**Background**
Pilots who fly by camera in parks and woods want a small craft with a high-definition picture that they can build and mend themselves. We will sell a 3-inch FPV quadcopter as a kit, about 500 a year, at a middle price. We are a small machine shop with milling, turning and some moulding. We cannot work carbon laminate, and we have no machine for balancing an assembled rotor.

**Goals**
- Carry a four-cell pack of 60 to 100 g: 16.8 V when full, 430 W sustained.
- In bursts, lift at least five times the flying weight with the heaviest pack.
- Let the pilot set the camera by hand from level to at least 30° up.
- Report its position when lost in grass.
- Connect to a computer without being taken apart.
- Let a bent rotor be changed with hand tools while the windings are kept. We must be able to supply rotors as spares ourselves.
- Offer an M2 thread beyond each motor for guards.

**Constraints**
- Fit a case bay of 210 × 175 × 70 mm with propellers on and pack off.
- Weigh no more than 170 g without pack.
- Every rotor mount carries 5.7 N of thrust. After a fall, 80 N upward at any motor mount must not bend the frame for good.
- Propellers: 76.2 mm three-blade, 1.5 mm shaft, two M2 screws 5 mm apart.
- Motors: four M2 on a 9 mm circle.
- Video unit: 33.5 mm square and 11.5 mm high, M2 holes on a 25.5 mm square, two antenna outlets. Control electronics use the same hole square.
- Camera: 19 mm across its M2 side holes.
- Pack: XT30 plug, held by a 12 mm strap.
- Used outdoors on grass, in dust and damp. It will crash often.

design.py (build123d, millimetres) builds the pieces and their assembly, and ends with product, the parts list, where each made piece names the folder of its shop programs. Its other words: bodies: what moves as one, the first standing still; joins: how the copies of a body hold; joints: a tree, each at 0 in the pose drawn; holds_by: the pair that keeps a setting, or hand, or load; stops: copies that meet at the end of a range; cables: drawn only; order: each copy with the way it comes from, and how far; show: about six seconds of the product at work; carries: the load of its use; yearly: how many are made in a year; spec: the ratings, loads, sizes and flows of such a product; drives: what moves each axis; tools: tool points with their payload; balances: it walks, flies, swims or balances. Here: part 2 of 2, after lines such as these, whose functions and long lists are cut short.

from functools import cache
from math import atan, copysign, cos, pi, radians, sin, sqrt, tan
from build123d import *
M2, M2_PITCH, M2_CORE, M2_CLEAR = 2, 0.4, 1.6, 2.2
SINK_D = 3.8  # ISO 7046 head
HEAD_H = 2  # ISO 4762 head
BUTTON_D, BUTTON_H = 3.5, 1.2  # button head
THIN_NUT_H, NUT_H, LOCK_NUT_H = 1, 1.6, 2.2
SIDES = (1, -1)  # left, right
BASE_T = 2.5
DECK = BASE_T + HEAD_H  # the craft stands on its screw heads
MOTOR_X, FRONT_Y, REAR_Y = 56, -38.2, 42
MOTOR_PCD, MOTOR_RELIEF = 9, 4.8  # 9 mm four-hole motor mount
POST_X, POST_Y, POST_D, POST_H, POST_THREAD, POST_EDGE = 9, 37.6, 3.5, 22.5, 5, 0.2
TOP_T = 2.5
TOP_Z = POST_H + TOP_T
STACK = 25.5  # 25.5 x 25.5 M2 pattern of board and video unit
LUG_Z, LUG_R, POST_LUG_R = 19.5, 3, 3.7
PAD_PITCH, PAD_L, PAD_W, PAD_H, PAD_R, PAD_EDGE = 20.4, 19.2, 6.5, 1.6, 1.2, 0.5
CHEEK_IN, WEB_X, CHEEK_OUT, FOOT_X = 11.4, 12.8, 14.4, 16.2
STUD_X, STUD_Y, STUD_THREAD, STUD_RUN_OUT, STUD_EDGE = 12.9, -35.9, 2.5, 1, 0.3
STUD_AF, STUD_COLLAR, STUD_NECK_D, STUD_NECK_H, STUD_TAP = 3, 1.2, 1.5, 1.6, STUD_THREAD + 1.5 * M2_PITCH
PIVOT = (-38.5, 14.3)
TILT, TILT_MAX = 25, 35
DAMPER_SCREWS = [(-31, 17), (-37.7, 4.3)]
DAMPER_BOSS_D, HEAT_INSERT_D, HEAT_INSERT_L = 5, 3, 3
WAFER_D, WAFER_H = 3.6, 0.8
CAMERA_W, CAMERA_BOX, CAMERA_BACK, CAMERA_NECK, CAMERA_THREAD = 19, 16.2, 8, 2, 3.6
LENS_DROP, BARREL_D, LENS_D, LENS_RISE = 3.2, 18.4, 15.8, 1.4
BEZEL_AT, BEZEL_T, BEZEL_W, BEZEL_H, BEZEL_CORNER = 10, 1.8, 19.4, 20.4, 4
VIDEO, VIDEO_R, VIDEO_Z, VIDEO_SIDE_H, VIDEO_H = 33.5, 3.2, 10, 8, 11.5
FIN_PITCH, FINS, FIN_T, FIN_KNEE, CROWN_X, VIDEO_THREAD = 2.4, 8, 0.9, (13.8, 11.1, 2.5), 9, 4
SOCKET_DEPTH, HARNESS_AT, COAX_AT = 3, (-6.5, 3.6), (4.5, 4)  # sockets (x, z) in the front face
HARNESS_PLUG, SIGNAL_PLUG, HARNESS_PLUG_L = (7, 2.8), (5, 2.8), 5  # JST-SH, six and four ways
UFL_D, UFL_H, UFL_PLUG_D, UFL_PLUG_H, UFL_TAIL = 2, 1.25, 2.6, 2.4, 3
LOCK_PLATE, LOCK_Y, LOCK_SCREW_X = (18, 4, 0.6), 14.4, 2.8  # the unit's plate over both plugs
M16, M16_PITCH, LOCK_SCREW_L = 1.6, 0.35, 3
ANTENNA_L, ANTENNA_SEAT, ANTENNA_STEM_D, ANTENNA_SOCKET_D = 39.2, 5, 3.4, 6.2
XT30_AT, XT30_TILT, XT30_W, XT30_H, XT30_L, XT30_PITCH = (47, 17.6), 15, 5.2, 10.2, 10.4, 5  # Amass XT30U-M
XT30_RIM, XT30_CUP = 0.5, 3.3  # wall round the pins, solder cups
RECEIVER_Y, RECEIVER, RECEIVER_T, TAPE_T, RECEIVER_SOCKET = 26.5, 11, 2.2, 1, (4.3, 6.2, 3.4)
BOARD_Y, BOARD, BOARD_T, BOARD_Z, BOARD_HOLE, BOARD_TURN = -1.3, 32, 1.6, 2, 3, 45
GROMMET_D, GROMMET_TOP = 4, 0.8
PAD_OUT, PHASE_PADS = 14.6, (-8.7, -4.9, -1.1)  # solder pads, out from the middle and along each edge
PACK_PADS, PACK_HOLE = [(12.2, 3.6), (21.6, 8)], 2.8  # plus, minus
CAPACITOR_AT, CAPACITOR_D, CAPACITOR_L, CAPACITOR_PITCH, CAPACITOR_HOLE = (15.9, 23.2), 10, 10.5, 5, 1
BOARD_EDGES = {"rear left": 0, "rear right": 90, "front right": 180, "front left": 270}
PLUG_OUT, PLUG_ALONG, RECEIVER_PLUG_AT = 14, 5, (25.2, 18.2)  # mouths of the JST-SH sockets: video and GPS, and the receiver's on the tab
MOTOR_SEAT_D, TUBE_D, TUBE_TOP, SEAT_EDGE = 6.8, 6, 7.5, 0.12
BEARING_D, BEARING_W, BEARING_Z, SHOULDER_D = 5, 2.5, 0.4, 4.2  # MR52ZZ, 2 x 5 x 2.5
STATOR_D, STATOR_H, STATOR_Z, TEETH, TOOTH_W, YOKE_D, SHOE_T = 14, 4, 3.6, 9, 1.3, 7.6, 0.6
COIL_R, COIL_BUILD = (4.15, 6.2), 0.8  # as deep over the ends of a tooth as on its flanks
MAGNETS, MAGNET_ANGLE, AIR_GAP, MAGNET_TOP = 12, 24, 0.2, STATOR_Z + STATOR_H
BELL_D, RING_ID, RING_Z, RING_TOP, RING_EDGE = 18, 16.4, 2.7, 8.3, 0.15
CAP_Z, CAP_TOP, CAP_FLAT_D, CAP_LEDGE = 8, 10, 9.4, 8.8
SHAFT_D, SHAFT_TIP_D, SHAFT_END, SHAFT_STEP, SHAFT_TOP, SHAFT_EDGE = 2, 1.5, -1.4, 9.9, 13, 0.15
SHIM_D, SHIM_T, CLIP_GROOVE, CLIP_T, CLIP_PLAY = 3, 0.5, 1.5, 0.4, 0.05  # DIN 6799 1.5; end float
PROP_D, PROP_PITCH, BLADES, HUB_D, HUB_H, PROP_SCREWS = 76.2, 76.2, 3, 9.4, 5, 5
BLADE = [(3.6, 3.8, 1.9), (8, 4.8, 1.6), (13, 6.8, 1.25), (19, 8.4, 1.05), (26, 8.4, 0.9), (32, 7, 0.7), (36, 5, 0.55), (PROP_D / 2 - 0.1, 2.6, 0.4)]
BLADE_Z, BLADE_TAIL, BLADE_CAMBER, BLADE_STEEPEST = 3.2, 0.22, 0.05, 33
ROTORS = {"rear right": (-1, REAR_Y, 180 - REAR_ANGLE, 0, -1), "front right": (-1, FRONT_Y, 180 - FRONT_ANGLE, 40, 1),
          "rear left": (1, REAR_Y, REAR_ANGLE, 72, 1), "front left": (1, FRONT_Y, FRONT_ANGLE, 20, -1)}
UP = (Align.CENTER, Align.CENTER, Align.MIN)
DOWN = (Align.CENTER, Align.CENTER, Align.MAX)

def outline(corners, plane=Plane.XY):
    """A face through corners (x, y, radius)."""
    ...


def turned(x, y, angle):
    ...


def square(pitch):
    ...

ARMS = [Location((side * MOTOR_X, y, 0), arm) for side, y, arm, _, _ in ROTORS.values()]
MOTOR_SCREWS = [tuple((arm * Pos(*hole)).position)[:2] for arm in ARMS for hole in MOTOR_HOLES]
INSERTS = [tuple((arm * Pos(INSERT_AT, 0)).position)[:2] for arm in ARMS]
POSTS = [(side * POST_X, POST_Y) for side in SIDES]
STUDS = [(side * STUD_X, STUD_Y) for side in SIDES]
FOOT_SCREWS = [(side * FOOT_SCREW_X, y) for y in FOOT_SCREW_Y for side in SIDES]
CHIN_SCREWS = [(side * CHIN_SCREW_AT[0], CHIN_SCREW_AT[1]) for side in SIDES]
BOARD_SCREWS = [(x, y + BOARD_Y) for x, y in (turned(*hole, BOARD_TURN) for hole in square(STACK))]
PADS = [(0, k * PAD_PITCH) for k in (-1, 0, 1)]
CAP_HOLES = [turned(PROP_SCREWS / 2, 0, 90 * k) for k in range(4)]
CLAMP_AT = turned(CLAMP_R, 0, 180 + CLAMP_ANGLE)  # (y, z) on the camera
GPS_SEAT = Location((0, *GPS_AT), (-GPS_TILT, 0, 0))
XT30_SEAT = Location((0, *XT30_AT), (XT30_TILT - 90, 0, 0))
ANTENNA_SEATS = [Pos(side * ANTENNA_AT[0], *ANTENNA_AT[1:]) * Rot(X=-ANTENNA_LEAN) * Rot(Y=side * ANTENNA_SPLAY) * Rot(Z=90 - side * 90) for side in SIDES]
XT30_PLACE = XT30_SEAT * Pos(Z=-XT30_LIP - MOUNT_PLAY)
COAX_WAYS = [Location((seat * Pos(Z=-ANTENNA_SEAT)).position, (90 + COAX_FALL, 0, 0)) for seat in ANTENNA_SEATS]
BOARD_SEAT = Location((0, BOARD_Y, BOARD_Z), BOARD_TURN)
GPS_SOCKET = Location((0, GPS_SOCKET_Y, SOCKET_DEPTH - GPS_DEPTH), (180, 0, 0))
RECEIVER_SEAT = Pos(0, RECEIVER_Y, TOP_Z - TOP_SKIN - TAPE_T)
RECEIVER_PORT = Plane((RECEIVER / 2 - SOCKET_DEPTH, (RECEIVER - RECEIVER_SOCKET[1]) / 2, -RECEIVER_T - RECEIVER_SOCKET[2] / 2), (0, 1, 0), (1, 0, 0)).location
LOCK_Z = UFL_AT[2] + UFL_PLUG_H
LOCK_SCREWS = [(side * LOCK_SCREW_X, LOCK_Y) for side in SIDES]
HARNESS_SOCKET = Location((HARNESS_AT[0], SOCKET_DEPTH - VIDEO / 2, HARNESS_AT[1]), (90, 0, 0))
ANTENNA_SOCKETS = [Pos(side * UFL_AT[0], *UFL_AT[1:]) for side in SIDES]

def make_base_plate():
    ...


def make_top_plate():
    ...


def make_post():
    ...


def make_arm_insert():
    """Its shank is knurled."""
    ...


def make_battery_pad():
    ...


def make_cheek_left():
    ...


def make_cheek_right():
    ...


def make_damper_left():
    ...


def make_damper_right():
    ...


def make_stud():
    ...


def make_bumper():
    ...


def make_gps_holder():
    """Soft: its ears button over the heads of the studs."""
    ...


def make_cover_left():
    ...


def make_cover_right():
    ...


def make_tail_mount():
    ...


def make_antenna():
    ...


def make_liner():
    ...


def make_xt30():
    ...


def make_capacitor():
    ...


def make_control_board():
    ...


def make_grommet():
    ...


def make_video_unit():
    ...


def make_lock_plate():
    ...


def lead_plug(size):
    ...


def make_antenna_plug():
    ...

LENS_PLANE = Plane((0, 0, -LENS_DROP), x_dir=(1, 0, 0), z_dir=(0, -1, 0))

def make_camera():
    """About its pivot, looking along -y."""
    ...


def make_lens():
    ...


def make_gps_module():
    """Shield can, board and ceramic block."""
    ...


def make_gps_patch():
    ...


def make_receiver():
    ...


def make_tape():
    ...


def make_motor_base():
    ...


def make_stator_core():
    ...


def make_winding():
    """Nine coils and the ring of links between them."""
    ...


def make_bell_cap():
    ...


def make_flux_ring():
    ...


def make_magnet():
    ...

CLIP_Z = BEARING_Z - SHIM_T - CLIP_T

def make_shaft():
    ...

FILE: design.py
def ring(outer, inner, height):
    with BuildPart() as part:
        Cylinder(outer / 2, height, align=UP)
        Hole(inner / 2)
    return part.part


def make_bearing_outer():
    return ring(BEARING_D, 3.2, BEARING_W)


def make_bearing_inner():
    return ring(3.1, SHAFT_D, BEARING_W)


def make_shim():
    return ring(SHIM_D, SHAFT_D + 0.05, SHIM_T)


def make_clip():
    with BuildPart() as clip:
        Cylinder(2, CLIP_T, align=UP)
        Hole(CLIP_GROOVE / 2)
        extrude(outline([(0, 0.62), (0.8, 0.62), (2.2, 1.2), (2.2, -1.2), (0.8, -0.62), (0, -0.62)]), CLIP_T, mode=Mode.SUBTRACT)
    return clip.part


# ---- Propellers
def blade_angle(radius):
    return min(atan(PROP_PITCH / (2 * pi * radius)), radians(BLADE_STEEPEST))


def blade_line(radius, width, y):
    """Height of the blade's mean line; the leading edge is at +y."""
    return BLADE_Z + y * tan(blade_angle(radius)) + BLADE_CAMBER * width * (1 - (2 * y / width) ** 2)


def blade_section(radius, width, thickness):
    """From the trailing edge over the back, round the nose and along the face."""
    points = []
    for k in range(-8, 9):
        aft = (k / 8) ** 2
        half = 5 * (thickness - 0.3 * BLADE_TAIL) * (0.2969 * sqrt(aft) - 0.126 * aft - 0.3516 * aft ** 2 + 0.2843 * aft ** 3 - 0.1036 * aft ** 4) + aft * BLADE_TAIL / 2
        y = width * (0.5 - aft)
        points.append((radius, y, blade_line(radius, width, y) + copysign(half, -k) / cos(blade_angle(radius))))
    return Face(Wire([Edge.make_spline(points, parameters=list(range(len(points)))), Edge.make_line(points[-1], points[0])]))


@cache
def make_propeller_ccw():
    with BuildPart() as blade:
        loft([blade_section(*row) for row in BLADE])
    with BuildPart() as propeller:
        Cone(HUB_D / 2, HUB_D / 2 - HUB_H * tan(radians(0.6)), HUB_H, align=UP)
        with PolarLocations(0, BLADES, 90):
            add(blade.part)
        Hole(SHAFT_TIP_D / 2 + 0.02)
        with Locations(*CAP_HOLES[::2]):
            Hole(M2_CLEAR / 2)
    return propeller.part


def make_propeller_cw():
    return mirror(make_propeller_ccw(), Plane.YZ)


# ---- Standard parts
def cap_screw(length, head_d=3.8, head_h=HEAD_H, key=1.5, edge=0.2):
    with BuildPart() as screw:
        Cylinder(head_d / 2, head_h, align=UP)
        fillet(screw.edges().sort_by(Axis.Z)[-1], edge)
        Cylinder(M2 / 2, length, align=DOWN)
        with BuildSketch(Plane.XY.offset(head_h)):
            RegularPolygon(key / 2, 6, major_radius=False)
        extrude(amount=-0.55 * head_h, mode=Mode.SUBTRACT)
    return screw.part


def sunk_screw(length):
    with BuildPart() as screw:
        Cone(M2 / 2, SINK_D / 2, (SINK_D - M2) / 2, align=DOWN)
        Cylinder(M2 / 2, length, align=DOWN)
        for angle in (45, -45):
            extrude(Rot(Z=angle) * outline([(-1.1, 0), (1.1, 0), (0.3, -1), (-0.3, -1)], Plane.XZ), 0.25, both=True, mode=Mode.SUBTRACT)
    return screw.part


def make_lock_screw():
    with BuildPart() as screw:
        Cylinder(M16, 1.3, align=UP)
        fillet(screw.edges().sort_by(Axis.Z)[-1], 0.7)
        Cylinder(M16 / 2, LOCK_SCREW_L, align=DOWN)
        with Locations((0, 0, 1.3)):
            for angle in (45, -45):
                Box(1.6, 0.4, 1.4, rotation=(0, 0, angle), mode=Mode.SUBTRACT)
    return screw.part


def nut(height, collar_top=0):
    with BuildPart() as part:
        with BuildSketch():
            RegularPolygon(2, 6, major_radius=False)
        extrude(amount=height)
        if collar_top:
            with Locations((0, 0, height)):
                Cone(1.9, 1.6, collar_top - height, align=UP)
        Hole(M2 / 2)
    return part.part


def make_heat_insert():
    with BuildPart() as insert:
        Cylinder(HEAT_INSERT_D / 2, HEAT_INSERT_L, align=DOWN)
        Hole(M2 / 2)
    return insert.part


# ---- Places
def at(x=0, y=0, z=0, turn=(0, 0, 0)):
    return Location((x, y, z + DECK), turn)


def point(x, y, z):
    return [x, y, z + DECK]


FLIP = (180, 0, 0)
STATORS = [at() * arm for arm in ARMS]
BELLS = [at(side * MOTOR_X, y, 0, (0, 0, angle)) for side, y, _, angle, _ in ROTORS.values()]
SPINS = [rotor[-1] for rotor in ROTORS.values()]
CAMERA = at(0, *PIVOT, (-TILT, 0, 0))
BEARING_SEATS = (BEARING_Z, TUBE_TOP - BEARING_W)
WAFER_X = CHEEK_IN - WAFER_H - 0.1
NUT_TURNS = [BOARD_TURN + turn for turn in (0, 90, 90, 0)]  # a flat toward the nearest transistor

if __name__ == "__main__":
    post, insert, pad, stud = make_post(), make_arm_insert(), make_battery_pad(), make_stud()
    antenna, antenna_plug, liner, grommet, heat_insert = make_antenna(), make_antenna_plug(), make_liner(), make_grommet(), make_heat_insert()
    thin_nut, lock_nut, lock_screw, signal_plug = nut(THIN_NUT_H), nut(NUT_H, LOCK_NUT_H), make_lock_screw(), lead_plug(SIGNAL_PLUG)
    motor_base, core, winding, outer_ring, inner_ring = make_motor_base(), make_stator_core(), make_winding(), make_bearing_outer(), make_bearing_inner()
    cap, flux_ring, magnet, shaft, shim, clip = make_bell_cap(), make_flux_ring(), make_magnet(), make_shaft(), make_shim(), make_clip()
    ccw, cw = make_propeller_ccw(), make_propeller_cw()
    cap_screws, sunk_screws = {n: cap_screw(n) for n in (4, 4.5, 6, 10)}, {n: sunk_screw(n) for n in (5, 6, 8)}
    wafer, buttons = cap_screw(4, WAFER_D, WAFER_H, 1.3, 0.15), {n: cap_screw(n, BUTTON_D, BUTTON_H, 1.3, 0.9) for n in (5, 7)}
    assembly = Compound(children=[
        at() * make_base_plate(),  # Base plate-1
        at() * make_top_plate(),  # Top plate-1
        *[at(x, y) * post for x, y in POSTS],  # Post
        *[at(x, y) * insert for x, y in INSERTS],  # Arm insert
        *[at(x, y) * insert for x, y in CHIN_SCREWS],  # Nose insert
        *[at(x, y, TOP_Z) * pad for x, y in PADS],  # Battery pad
        at() * make_cheek_left(),  # Cheek left-1
        at() * make_cheek_right(),  # Cheek right-1
        at() * make_damper_left(),  # Damper left-1
        at() * make_damper_right(),  # Damper right-1
        at() * make_bumper(),  # Bumper-1
        at() * make_cover_left(),  # Cover left-1
        at() * make_cover_right(),  # Cover right-1
        at() * make_tail_mount(),  # Tail mount-1
        at() * make_gps_holder(),  # GPS holder-1
        *[at(x, y, TOP_Z) * stud for x, y in STUDS],  # Stud
        at() * GPS_SEAT * make_gps_module(),  # GPS module-1
        at() * GPS_SEAT * make_gps_patch(),  # GPS patch-1
        CAMERA * make_camera(),  # Camera-1
        CAMERA * LENS_PLANE.offset(BEZEL_AT - 0.4).location * make_lens(),  # Lens-1
        at(0, 0, VIDEO_Z) * make_video_unit(),  # Video unit-1
        at(0, 0, VIDEO_Z) * HARNESS_SOCKET * lead_plug(HARNESS_PLUG),  # Harness plug-1
        *[at() * socket * signal_plug for socket in (GPS_SEAT * GPS_SOCKET, RECEIVER_SEAT * RECEIVER_PORT)],  # Signal plug
        at(0, 0, VIDEO_Z + LOCK_Z) * make_lock_plate(),  # Lock plate-1
        *[at(0, 0, VIDEO_Z) * socket * antenna_plug for socket in ANTENNA_SOCKETS],  # Antenna plug
        *[at() * seat * antenna for seat in ANTENNA_SEATS],  # Antenna
        *[at() * seat * Pos(Z=-ANTENNA_SEAT) * liner for seat in ANTENNA_SEATS],  # Antenna liner
        at() * XT30_PLACE * make_xt30(),  # Battery socket-1
        at() * BOARD_SEAT * Pos(*CAPACITOR_AT, BOARD_T) * make_capacitor(),  # Capacitor-1
        at(0, 0, TAPE_T) * RECEIVER_SEAT * make_tape(),  # Tape-1
        at() * RECEIVER_SEAT * make_receiver(),  # Receiver-1
        at() * BOARD_SEAT * make_control_board(),  # Control board-1
        *[at(x, y, BOARD_Z) * grommet for x, y in BOARD_SCREWS],  # Grommet
        *[place * motor_base for place in STATORS],  # Motor base
        *[place * core for place in STATORS],  # Stator core
        *[place * winding for place in STATORS],  # Winding
        *[place * Pos(Z=z) * outer_ring for place in STATORS for z in BEARING_SEATS],  # Bearing outer ring
        *[place * Pos(Z=z) * inner_ring for place in BELLS for z in BEARING_SEATS],  # Bearing inner ring
        *[place * cap for place in BELLS],  # Bell cap
        *[place * flux_ring for place in BELLS],  # Flux ring
        *[place * Rot(Z=360 / MAGNETS * (k + 0.5) - MAGNET_ANGLE / 2) * magnet for place in BELLS for k in range(MAGNETS)],  # Magnet
        *[place * shaft for place in BELLS],  # Shaft
        *[place * Pos(Z=BEARING_Z - SHIM_T) * shim for place in BELLS],  # Shim
        *[place * Pos(Z=CLIP_Z) * clip for place in BELLS],  # Shaft clip
        *[place * Pos(Z=CAP_TOP) * ccw for place, spin in zip(BELLS, SPINS) if spin > 0],  # Propeller CCW
        *[place * Pos(Z=CAP_TOP) * cw for place, spin in zip(BELLS, SPINS) if spin < 0],  # Propeller CW
        *[place * Pos(x, y, CAP_TOP + HUB_H) * buttons[7] for place in BELLS for x, y in CAP_HOLES[::2]],  # Propeller screw
        *[at(x, y, -BASE_T, FLIP) * cap_screws[4.5] for x, y in MOTOR_SCREWS],  # Motor screw
        *[at(x, y, -BASE_T, FLIP) * cap_screws[10] for x, y in BOARD_SCREWS],  # Board screw
        *[at(x, y, 0, (0, 0, turn)) * thin_nut for (x, y), turn in zip(BOARD_SCREWS, NUT_TURNS)],  # Stack nut

        *[at(x, y, BOARD_Z + BOARD_T + GROMMET_TOP) * lock_nut for x, y in BOARD_SCREWS],  # Board nut
        *[at(x, y, -BASE_T, FLIP) * cap_screws[6] for x, y in POSTS],  # Post screw
        *[at(x, y, -BASE_T, FLIP) * buttons[5] for x, y in FOOT_SCREWS],  # Cheek screw
        *[at(x, y, -DECK, FLIP) * sunk_screws[5] for x, y in CHIN_SCREWS],  # Chin screw
        *[at(x, y, TOP_Z) * sunk_screws[6] for x, y in POSTS],  # Top screw
        *[at(x, y, TOP_Z) * sunk_screws[8] for x, y in square(STACK)],  # Video screw
        *[at(x, y, VIDEO_Z + LOCK_Z + LOCK_PLATE[2]) * lock_screw for x, y in LOCK_SCREWS],  # Lock screw
        *[at(side * CHEEK_IN, y, z, (0, side * 90, 0)) * heat_insert for side in SIDES for y, z in DAMPER_SCREWS],  # Damper insert
        *[at(side * WEB_X, y, z, (0, side * 90, 0)) * cap_screws[4] for side in SIDES for y, z in DAMPER_SCREWS],  # Damper screw
        *[CAMERA * Location((side * WAFER_X, y, z), (0, side * 90, 0)) * wafer for side in SIDES for y, z in ((0, 0), CLAMP_AT)],  # Camera screw
    ])


# ---- The product
def copies(name, count, first=1):
    return [f"{name}-{k}" for k in range(first, first + count)]


def of_rotor(k, name, count=1):
    return copies(name, count, k * count + 1)


def thread(male, start, end, d=M2, pitch=M2_PITCH):
    return {"male": male, "d": d, "pitch": pitch, "from": list(start), "to": list(end)}


def made(folder, material, finish, **more):
    return {"folder": folder, "material": material, "finish": finish, **more}


def bought(name, material, finish, grams, **more):
    return {"bought": name, "material": material, "finish": finish, "grams": grams, **more}


def cap_screw_piece(length):
    return {"bought": f"ISO4762 M2x{length} with thread lock", "finish": "blackened steel"}


def sunk_screw_piece(length):
    return bought(f"ISO 7046 countersunk cross screw M2x{length} with thread lock", "steel", "#3c3c3c paint", 0.17, threads=[thread(True, (0, 0, -(SINK_D - M2) / 2), (0, 0, -length))])


def put(names, way, travel, **more):
    return {"put": [names] if isinstance(names, str) else names, "from": list(way), "travel": travel, **more}


def first(name):
    return {"put": [name] if isinstance(name, str) else name}


def axis_of(place, way=(0, 0, 1)):
    return list((place * Pos(*way)).position - place.position)


ABOVE, BELOW, LEFT, RIGHT, AHEAD, REARWARD = (0, 0, 1), (0, 0, -1), (1, 0, 0), (-1, 0, 0), (0, -1, 0), (0, 1, 0)
PLATES = "aluminium 7075-T6"
MOUNTS = "PA12"
PROPELLER = "three-blade propeller 3x3x3, T-mount, balanced"
STATOR = "wound stator of a 1404 outrunner motor, 9 teeth 12 poles, 4600 rpm/V, 16.8 V 15 A"
BEARING = "ball bearing MR52ZZ 2x5x2.5"
HD_CAMERA = "HD FPV camera 19 mm with lens"
GPS = "GPS module M10 with patch antenna, 5 V"
THRUST = 5.7
PROPELLERS = ["Propeller CW-1", "Propeller CCW-1", "Propeller CCW-2", "Propeller CW-2"]


def rotor_copies(k):
    return [*of_rotor(k, "Bell cap"), *of_rotor(k, "Flux ring"), *of_rotor(k, "Magnet", MAGNETS), *of_rotor(k, "Shaft"), *of_rotor(k, "Bearing inner ring", 2),
            *of_rotor(k, "Shim"), *of_rotor(k, "Shaft clip"), PROPELLERS[k], *of_rotor(k, "Propeller screw", 2)]


def motor_joins(k):
    n = k + 1
    return [[f"Stator core-{n}", f"Motor base-{n}", "glue"], [f"Flux ring-{n}", f"Bell cap-{n}", "press"], [f"Shaft-{n}", f"Bell cap-{n}", "press"],
            [f"Shaft clip-{n}", f"Shaft-{n}", "snap"], *[[name, f"Flux ring-{n}", "glue"] for name in of_rotor(k, "Magnet", MAGNETS)],
            *[[name, f"Motor base-{n}", "press"] for name in of_rotor(k, "Bearing outer ring", 2)]]


def motor_steps(k):
    n = k + 1
    (low_outer, high_outer), (low_inner, high_inner) = (of_rotor(k, name, 2) for name in ("Bearing outer ring", "Bearing inner ring"))
    return [{"group": f"bell {n}", "steps": [first(f"Bell cap-{n}"), put(f"Shaft-{n}", BELOW, 8), put(f"Flux ring-{n}", BELOW, 10),
                                             put(of_rotor(k, "Magnet", MAGNETS), BELOW, 10)]},
            {"group": f"motor {n}", "steps": [first(f"Motor base-{n}"), put([low_outer, low_inner], BELOW, 5), put([high_outer, high_inner], ABOVE, 5),
                                              put([f"Stator core-{n}", f"Winding-{n}"], ABOVE, 8), put(f"@bell {n}", ABOVE, 12), put(f"Shim-{n}", BELOW, 3),
                                              put(f"Shaft clip-{n}", axis_of(BELLS[k], RIGHT), 12)]}]


def lead(d, colour, *stations, starts_on="frame"):
    """A cable through stations (place, heading); the first may lie on a moving body."""
    through = [["frame", point(*place), list(Vector(*heading).normalized())] for place, heading in stations]
    through[0][0] = starts_on
    return {"d": d, "finish": f"{colour} rubber", "through": through}


def harness(*stations):
    """Supply, return and a serial pair, in a bundle through the stations."""
    cores, across, before = [[] for _ in square(CORE_D)], Vector(ABOVE), Vector(stations[0][1]).normalized()
    for place, heading in stations:
        way = Vector(heading).normalized()
        across, before = across - (before + way) * across.dot(way) / (1 + before.dot(way)), way
        for core, offset in zip(cores, square(CORE_D)):
            core.append((tuple(Plane(place, across, way).from_local_coords(offset)), heading))
    return [lead(CORE_D, "black", *core) for core in cores]


def on_board(u, v, edge=0):
    x, y = turned(u, v, edge + BOARD_TURN)
    return x, y + BOARD_Y


def on(seat, place, heading):
    return tuple((seat * Pos(*place)).position), axis_of(seat, heading)


def motor_leads(name, arm):
    """Three leads side by side: from the pads, under the cover, along the arm and up to the coils."""
    side, y, *_ = ROTORS[name]
    aft, low, leads = (1 if y > 0 else -1), LEAD_D / 2 + 0.05, []
    (gate_x, gate_y, angle), headings = LEAD_WAYS[name]
    gate = Location((gate_x, gate_y, 0), angle)
    pads = sorted((on_board(PAD_OUT, v, BOARD_EDGES[name]) for v in PHASE_PADS), key=lambda pad: aft * pad[1])
    for k, pad, heading in zip((-1, 0, 1), pads, headings):
        across = side * aft * k * (LEAD_D + 0.05)
        leads.append(lead(LEAD_D, "black", ((*pad, BOARD_TOP + LEAD_D / 2), (*turned(1, 0, heading), 0.2)), on(gate, (0, across, low + 0.5), (1, 0, -0.25)),
                          on(gate, (5, across, low), (1, 0, 0)), on(arm, (-BELL_D / 2, across, low), (1, 0, 0)),
                          on(arm, (-5.2, across, STATOR_Z - COIL_BUILD - LEAD_D / 2 + 0.1), (1, 0, 0.6))))
    return leads


def upright_loop(x, z, radius, ys):
    """Spare lead in quarter turns across the craft, from the lowest point toward the left."""
    spokes = [turned(0, -radius, 90 * k) for k in range(len(ys))]
    return [((x + u, y, z + w), (-w, (ys[1] - ys[0]) * 2 / pi, u)) for (u, w), y in zip(spokes, ys)]


BOARD_TOP = BOARD_Z + BOARD_T
LEAD_D, CORE_D = 1.1, 0.6
COAX_BEND = (0.6, -1.2, 3.4)  # where an antenna's coax, low and inboard in its way, begins to bend up into the stem
# Where the leads pass the cover (x, y, heading), and the heading of each as it leaves its pad
LEAD_WAYS = {"rear left": ((16.6, 16.6, 38), (100, 72, 45)), "rear right": ((-16.4, 17.2, 142), (130, 150, 175)),
             "front right": ((-14.6, -18.4, 220), (282, 278, 270)), "front left": ((15, -18.4, -30), (-55, -35, -10))}
XT30_CUPS = [on(XT30_PLACE, (0, y, -XT30_L - XT30_CUP), BELOW) for y in (-XT30_PITCH / 2, XT30_PITCH / 2)]
PACK_PLUS, PACK_MINUS = (on_board(*pad) for pad in PACK_PADS)

# Supply: the pilot's 4S pack, 14.8 V (16.8 V full), through the kit's XT30 socket and an 18 AWG pair to the board: 9 A in hover, 29 A at the drives' rating,
# 60 A at their peak. A 0.5 milliohm shunt in the minus lead tells the processor the current: it sends amps and charge to the goggles, and throttles back
# to the socket's 30 A after two seconds. There is no switch or fuse, as on all such craft: unplugging isolates.
#   VBAT, 61 A peak: four three-phase bridges (15 A peak each) of 3.2 milliohm transistors, with 10 uF at each half bridge, the 330 uF capacitor and a surge diode;
#     and the video unit (0.5 A) by its harness, which also carries a serial pair.
#   12 V 0.1 A, regulator on the board: gate drivers.
#   5 V 1 A, step-down converter on the board: GPS module and receiver, each by a harness with a serial pair.
#   3.3 V 0.5 A, regulator on the board: processors, inertial sensor and log memory. The 5 V rail and USB each feed it through a diode, so USB feeds nothing else.
# Each motor hangs on its bridge by three leads. Its controller commutates it by comparing the idle phase with a star point, and cuts a stalled motor off
# when the crossings cease: no encoder, no brake. The radio's arming switch stops the bridges.
# The camera comes joined to the video unit by a micro-coax, long enough to lay the cage down ahead; each antenna has a coax.
CABLES = [
    *[cable for name, arm in zip(ROTORS, ARMS) for cable in motor_leads(name, arm)],
    lead(2.3, "red", XT30_CUPS[0], ((2.8, 24, 11.8), (0.33, -0.8, -0.52)), ((*PACK_PLUS, BOARD_TOP + 1.1), (0.2, -1, -0.25))),
    lead(2.3, "black", XT30_CUPS[1], ((3, 27, 8.8), (0.62, -0.72, -0.3)), ((*PACK_MINUS, BOARD_TOP + 1.1), (0.5, -0.8, -0.4))),
    *harness(((*on_board(PLUG_OUT, PLUG_ALONG, 180), BOARD_TOP + 1.5), (-1, -1, 0)), ((-8.6, -21.5, 5.2), (0, -1, 0.1)), ((-7.6, -25.6, 9.6), ABOVE),
         on(Pos(Z=VIDEO_Z) * HARNESS_SOCKET, (0, 0, HARNESS_PLUG_L), BELOW)),
    *harness(((*on_board(PLUG_OUT, PLUG_ALONG, 270), BOARD_TOP + 1.5), (1, -1, 0)), ((13.2, -14.6, 5.8), (-0.6, -1, 0)), ((9.4, -21, 12), (-0.2, -0.2, 1)),
         ((3, -22, 18.5), RIGHT), ((-5, -22.5, 19.5), (-1, -0.2, 0)), ((-8, -25.5, 19.5), AHEAD), ((-3.6, -30.4, 20.6), (1, -0.9, 0.3)),
         on(GPS_SEAT * GPS_SOCKET, (0, 0, HARNESS_PLUG_L), BELOW)),
    *harness(((*on_board(*RECEIVER_PLUG_AT), BOARD_TOP + 1.5), REARWARD), ((8.4, 32.6, 6), (1, 0, 0.3)), ((11.4, 28, 8), (0.1, -1, 0.3)),
         ((11.2, 20.6, 12), ABOVE), ((11, 25.4, 15), (0, 1, 0.3)), ((10.4, 28.7, 17.4), (-0.5, 0.2, 1)), on(RECEIVER_SEAT * RECEIVER_PORT, (0, 0, HARNESS_PLUG_L), BELOW)),
    lead(1, "black", on(Location((0, *PIVOT), (-TILT, 0, 0)), (-4, CAMERA_BACK, -LENS_DROP), REARWARD), *upright_loop(1, 10.5, 5, (-27.4, -26.7, -26, -25.3, -24.6)),
         ((6.3, -22.6, 10), (0, 0.4, 1)), ((COAX_AT[0], -VIDEO / 2 - 0.5, VIDEO_Z + COAX_AT[1]), REARWARD), starts_on="camera"),
    *[lead(1.1, "black", on(Pos(Z=VIDEO_Z) * socket, (0, UFL_TAIL, UFL_H + 0.35), REARWARD), ((side * 8, 24, 16.2), (0, 1, -0.2)), ((side * 5.6, 31.5, 15.4), (-side * 0.15, 1, 0)),
           on(way, (-side * COAX_BEND[0], *COAX_BEND[1:]), BELOW), on(seat, (0, 0, -ANTENNA_SEAT), ABOVE)) for side, socket, way, seat in zip(SIDES, ANTENNA_SOCKETS, COAX_WAYS, ANTENNA_SEATS)],
]

product = {
    "name": "3-inch FPV quadcopter",
    "yearly": 500,
    "balances": True,
    "pieces": {
        "Base plate": made("base_plate", PLATES, "#262626 anodised aluminium"),
        "Top plate": made("top_plate", PLATES, "#242424 anodised aluminium"),
        "Post": made("post", "aluminium 6061-T6", "#e85a10 anodised aluminium",
                     threads=[thread(False, (0, 0, 0), (0, 0, POST_THREAD)), thread(False, (0, 0, POST_H), (0, 0, POST_H - POST_THREAD))]),
        "Arm insert": made("arm_insert", "stainless steel 303", "stainless steel"),
        "Nose insert": made("arm_insert", "stainless steel 303", "stainless steel"),
        "Battery pad": made("battery_pad", "TPU", "#ff5a00 plastic"),
        **{f"Cheek {hand}": made(f"cheek_{hand}", "aluminium 7075-T6", "#262626 anodised aluminium",
                                 threads=[thread(False, (*stud, POST_H), (*stud, POST_H - STUD_TAP))]) for hand, stud in zip(("left", "right"), STUDS)},
        "Damper left": made("damper_left", "TPU", "#1c1c1c plastic"),
        "Damper right": made("damper_right", "TPU", "#1c1c1c plastic"),
        "Bumper": made("bumper", MOUNTS, "#242424 plastic"),
        "Cover left": made("cover_left", "rubber EPDM", "#202020 plastic"),
        "Cover right": made("cover_right", "rubber EPDM", "#202020 plastic"),
        "Tail mount": made("tail_mount", MOUNTS, "#1e1e1e plastic"),
        "GPS holder": made("gps_holder", "TPU", "#222222 plastic"),
        "Stud": made("stud", "stainless steel 303", "stainless steel", threads=[thread(True, (0, 0, -STUD_RUN_OUT), (0, 0, -TOP_T - STUD_THREAD))]),
        "Control board": made("control_board", "FR4", "#a01c14 plastic"),
        "Motor base": made("motor_base", "aluminium 7075-T6", "#1c1c1c anodised aluminium"),
        "Bell cap": made("bell_cap", "aluminium 7075-T6", "#242424 anodised aluminium"),
        "Flux ring": made("flux_ring", "structural steel S355", "blackened steel"),
        "Shaft": made("shaft", "stainless steel 420", "stainless steel"),
        "Propeller CCW": bought(f"{PROPELLER}, anticlockwise", "PC", "clear", 1.1),
        "Propeller CW": bought(f"{PROPELLER}, clockwise", "PC", "clear", 1.1),
        "Stator core": bought(STATOR, "steel", "#14501e paint", 1.7),
        "Winding": bought(STATOR, "copper", "#6a3e28 paint", 1.3),
        "Magnet": bought("arc magnet N52SH 3.2x4x1", "steel", "nickel", 0.1),  # sintered neodymium, poles alternating
        "Bearing outer ring": bought(BEARING, "steel", "steel", 0.13),
        "Bearing inner ring": bought(BEARING, "steel", "steel", 0.07),
        "Shim": bought("shim washer 2x3x0.5", "brass", "brass", 0.02),
        "Shaft clip": {"bought": "DIN6799 1.5"},
        "GPS module": bought(GPS, "ceramic", "#5a3014 plastic", 2.4),
        "GPS patch": bought(GPS, "copper", "#2a2a2a paint", 0.1),
        "Camera": bought(HD_CAMERA, "aluminium", "#383838 paint", 14,
                         threads=[thread(False, (side * CAMERA_W / 2, *p), (side * (CAMERA_W / 2 - CAMERA_THREAD), *p)) for side in SIDES for p in ((0, 0), CLAMP_AT)]),
        "Lens": bought(HD_CAMERA, "glass", "#4c504e plastic", 1),
        "Video unit": bought("HD video transmitter 5.8 GHz, 7.4 to 26 V 8 W", "aluminium", "#4a4a48 paint", 16,
                             threads=[*[thread(False, (x, y, a), (x, y, b)) for x, y in square(STACK) for a, b in ((0, VIDEO_THREAD), (LUG_Z - VIDEO_Z, LUG_Z - VIDEO_Z - VIDEO_THREAD))],
                                      *[thread(False, (x, y, LOCK_Z), (x, y, LOCK_Z - LOCK_SCREW_L - 0.5), M16, M16_PITCH) for x, y in LOCK_SCREWS]]),
        "Lock plate": bought("U.FL locking plate, supplied with the video transmitter", "aluminium", "#4a4a48 paint", 0.1),
        "Lock screw": {"bought": "ISO7045 M1.6x3 with thread lock", "finish": "blackened steel"},
        "Signal plug": bought("JST-SH four-way plug of the GPS or receiver harness", "PA6", "white plastic", 0.06),
        "Harness plug": bought("JST-SH six-way plug of the video harness", "PA6", "white plastic", 0.08),
        "Antenna plug": bought("U.FL plug of the antenna lead", "brass", "brass", 0.05),
        "Antenna": bought("5.8 GHz antenna with U.FL lead", "ABS", "#1e1e1e plastic", 2.1),
        "Antenna liner": bought("silicone sleeve 3x4.5x5", "silicone", "#1e1e1e plastic", 0.05),
        "Battery socket": bought("XT30 battery connector, 30 A", "PA6", "#1a1a1a plastic", 1),
        "Capacitor": bought("polymer capacitor 330 uF 35 V, 16 milliohm, 5 A ripple", "aluminium", "#16161c plastic", 1.2),
        "Receiver": bought("2.4 GHz radio receiver with ceramic aerial, 5 V", "FR4", "#14321e plastic", 0.6),
        "Tape": bought("double-sided foam tape 10x10x1", "foam", "grey plastic", 0.05),
        "Grommet": bought("M2 soft-mount grommet", "silicone", "#303030 plastic", 0.05),
        "Propeller screw": bought("button head propeller screw M2x7 with nylon thread-lock patch", "steel", "blackened steel", 0.2, threads=[thread(True, (0, 0, 0), (0, 0, -7))]),
        "Motor screw": bought("socket head screw M2x4.5 with thread lock", "steel", "blackened steel", 0.22, threads=[thread(True, (0, 0, 0), (0, 0, -4.5))]),
        "Board screw": cap_screw_piece(10), "Post screw": cap_screw_piece(6), "Damper screw": cap_screw_piece(4),
        "Chin screw": sunk_screw_piece(5), "Top screw": sunk_screw_piece(6), "Video screw": sunk_screw_piece(8),
        "Cheek screw": bought("button head screw M2x5 with thread lock", "steel", "blackened steel", 0.16, threads=[thread(True, (0, 0, 0), (0, 0, -5))]),
        "Camera screw": bought("wafer head socket screw M2x4 with thread lock", "steel", "blackened steel", 0.13, threads=[thread(True, (0, 0, 0), (0, 0, -4))]),
        "Stack nut": {"bought": "ISO4035 M2"}, "Board nut": {"bought": "ISO10511 M2"},
        "Damper insert": {"bought": "INSERT M2x3"},
    },
    "bodies": {"frame": ["Base plate-1"], **{f"{name} rotor": rotor_copies(k) for k, name in enumerate(ROTORS)},
               "camera": ["Camera-1", "Lens-1", *copies("Camera screw", 4)]},
    "joins": [
        *[join for k in range(4) for join in motor_joins(k)],
        *[[name, "Base plate-1", "press"] for name in (*copies("Arm insert", 4), *copies("Nose insert", 2))],
        *[[name, "Top plate-1", "glue"] for name in copies("Battery pad", 3)],
        *[[name, f"Damper {side}-1", "press"] for k, side in enumerate(("left", "right")) for name in copies("Damper insert", 2, 2 * k + 1)],
        *[[f"Cover {side}-1", "Base plate-1", "press"] for side in ("left", "right")],
        *[[f"Antenna liner-{k}", name, "press"] for k in (1, 2) for name in ("Tail mount-1", f"Antenna-{k}")],
        ["Battery socket-1", "Tail mount-1", "snap"], ["Capacitor-1", "Control board-1", "solder"],
        *[[name, "Video unit-1", "press"] for name in ("Harness plug-1", "Antenna plug-1", "Antenna plug-2")],  # they click in on sprung contacts
        ["Signal plug-1", "GPS module-1", "press"], ["Signal plug-2", "Receiver-1", "press"],
        *[["GPS holder-1", name, "snap"] for name in copies("Stud", 2)], ["GPS module-1", "GPS holder-1", "press"],
        ["Lens-1", "Camera-1", "glue"],  # fixed by the camera's maker
        ["Tape-1", "Top plate-1", "glue"], ["Receiver-1", "Tape-1", "glue"],
    ],
    "joints": [
        *[{"name": name, "type": "hinge", "on": "frame", "moves": f"{name} rotor", "at": point(side * MOTOR_X, y, CAP_Z), "axis": [0, 0, 1]}
          for name, (side, y, *_) in ROTORS.items()],
        {"name": "camera tilt", "type": "hinge", "on": "frame", "moves": "camera", "at": point(0, *PIVOT), "axis": [-1, 0, 0], "range": [-TILT, TILT_MAX - TILT],
         "holds_by": ["Camera screw-2", "Damper left-1"]},
    ],
    "stops": [{"joint": "camera tilt", "at": end, "between": ["Camera screw-2", "Damper left-1"]} for end in (-TILT, TILT_MAX - TILT)],
    # 4600 rpm/V gives 2.1 mN m an ampere: 7 A steady; 15 A in bursts turns the propeller at 36,000 rpm. It hovers at 14,500
    "drives": [{"joint": name, "by": [f"Stator core-{k + 1}", f"Flux ring-{k + 1}"], "rated": 0.015, "peak": 0.03, "speed": 216000} for k, name in enumerate(ROTORS)],
    "tools": [{"on": "Battery pad-2", "at": point(0, 0, TOP_Z + PAD_H), "payload_kg": 0.1}],
    "carries": [{"on": copies("Battery pad", 3), "newtons": 10}],
    "cables": CABLES,
    "order": [
        *[step for k in range(4) for step in motor_steps(k)],
        {"group": "board", "steps": [first("Control board-1"), put("Capacitor-1", ABOVE, 4), put(copies("Grommet", 4), BELOW, 6)]},
        *[{"group": f"antenna {k}", "steps": [first(f"Antenna-{k}"), put(f"Antenna liner-{k}", axis_of(seat, BELOW), 8)]} for k, seat in enumerate(ANTENNA_SEATS, 1)],
        # The socket goes in with its leads on; each antenna is threaded plug first
        {"group": "tail", "steps": [first("Tail mount-1"), put("Battery socket-1", axis_of(XT30_SEAT, REARWARD), 24),
                                    *[put(f"@antenna {k}", axis_of(seat), 10) for k, seat in enumerate(ANTENNA_SEATS, 1)]]},
        {"group": "roof", "steps": [first("Top plate-1"), put(copies("Battery pad", 3), ABOVE, 5), put("Tape-1", BELOW, 15), put("Receiver-1", BELOW, 15),
                                    put("Signal plug-2", LEFT, 4)]},
        *[{"group": f"damper {side}", "steps": [first(f"Damper {side}-1"), put(copies("Damper insert", 2, 2 * k + 1), way, 5)]}
          for k, (side, way) in enumerate((("left", LEFT), ("right", RIGHT)))],
        {"group": "cage", "steps": [first(["Camera-1", "Lens-1"]), *[step for k, (side, way) in enumerate((("left", LEFT), ("right", RIGHT))) for step in (
            put(f"@damper {side}", way, 6), put(copies("Camera screw", 2, 2 * k + 1), way, 6), put(f"Cheek {side}-1", way, 6), put(copies("Damper screw", 2, 2 * k + 1), way, 8))]]},
        {"group": "gps", "steps": [first("GPS holder-1"), put(["GPS module-1", "GPS patch-1"], axis_of(GPS_SEAT), 6), put("Signal plug-1", axis_of(GPS_SEAT, BELOW), 7)]},
        first("Base plate-1"),
        put([*copies("Arm insert", 4), *copies("Nose insert", 2)], ABOVE, 5),
        *[put(f"@motor {k + 1}", ABOVE, 5) for k in range(4)],
        put(copies("Motor screw", 16), BELOW, 7),
        put(copies("Board screw", 4), BELOW, 12), put(copies("Stack nut", 4), ABOVE, 9), put("@board", ABOVE, 9), put(copies("Board nut", 4), ABOVE, 6),
        put(copies("Post", 2), ABOVE, 5), put(copies("Post screw", 2), BELOW, 8),
        put("@tail", ABOVE, 25),  # with the board open on all sides, its leads are soldered and the harnesses plugged in
        put(["Cover left-1", "Cover right-1"], ABOVE, 25),
        put("Video unit-1", ABOVE, 15), put("Harness plug-1", AHEAD, 5),
        put(copies("Antenna plug", 2), ABOVE, 6), put("Lock plate-1", ABOVE, 5), put(copies("Lock screw", 2), ABOVE, 5),
        put("@cage", AHEAD, 25), put(copies("Cheek screw", 4), BELOW, 7),
        put("Bumper-1", AHEAD, 12), put(copies("Chin screw", 2), BELOW, 9),
        put("@roof", ABOVE, 30), put(copies("Top screw", 2), ABOVE, 8), put(copies("Video screw", 4), ABOVE, 10),  # the GPS lead comes up through its slot
        put(copies("Stud", 2), ABOVE, 7), put("@gps", ABOVE, 8),
        put(PROPELLERS, ABOVE, 8), put(copies("Propeller screw", 8), ABOVE, 9),
    ],
    "show": [
        {"move": {"camera tilt": -TILT}, "seconds": 0.8},
        {"move": {"camera tilt": TILT_MAX - TILT}, "seconds": 0.8},
        {"move": {"camera tilt": 0, **{name: 360 * spin for name, spin in zip(ROTORS, SPINS)}}, "seconds": 1.4},
        {"move": {name: 3600 * spin for name, spin in zip(ROTORS, SPINS)}, "seconds": 3, "steady": True},
    ],
    "spec": {"grams": 145,
             "volts": 16.8, "watts": 430, "mates": [["Control board-1", f"holes {STACK}"], ["Top plate-1", f"holes {STACK}"], ["Motor base-1", f"PCD {MOTOR_PCD}"]],
             "loads": [{"on": name, "newtons": THRUST, "way": list(ABOVE)} for name in PROPELLERS]},
}
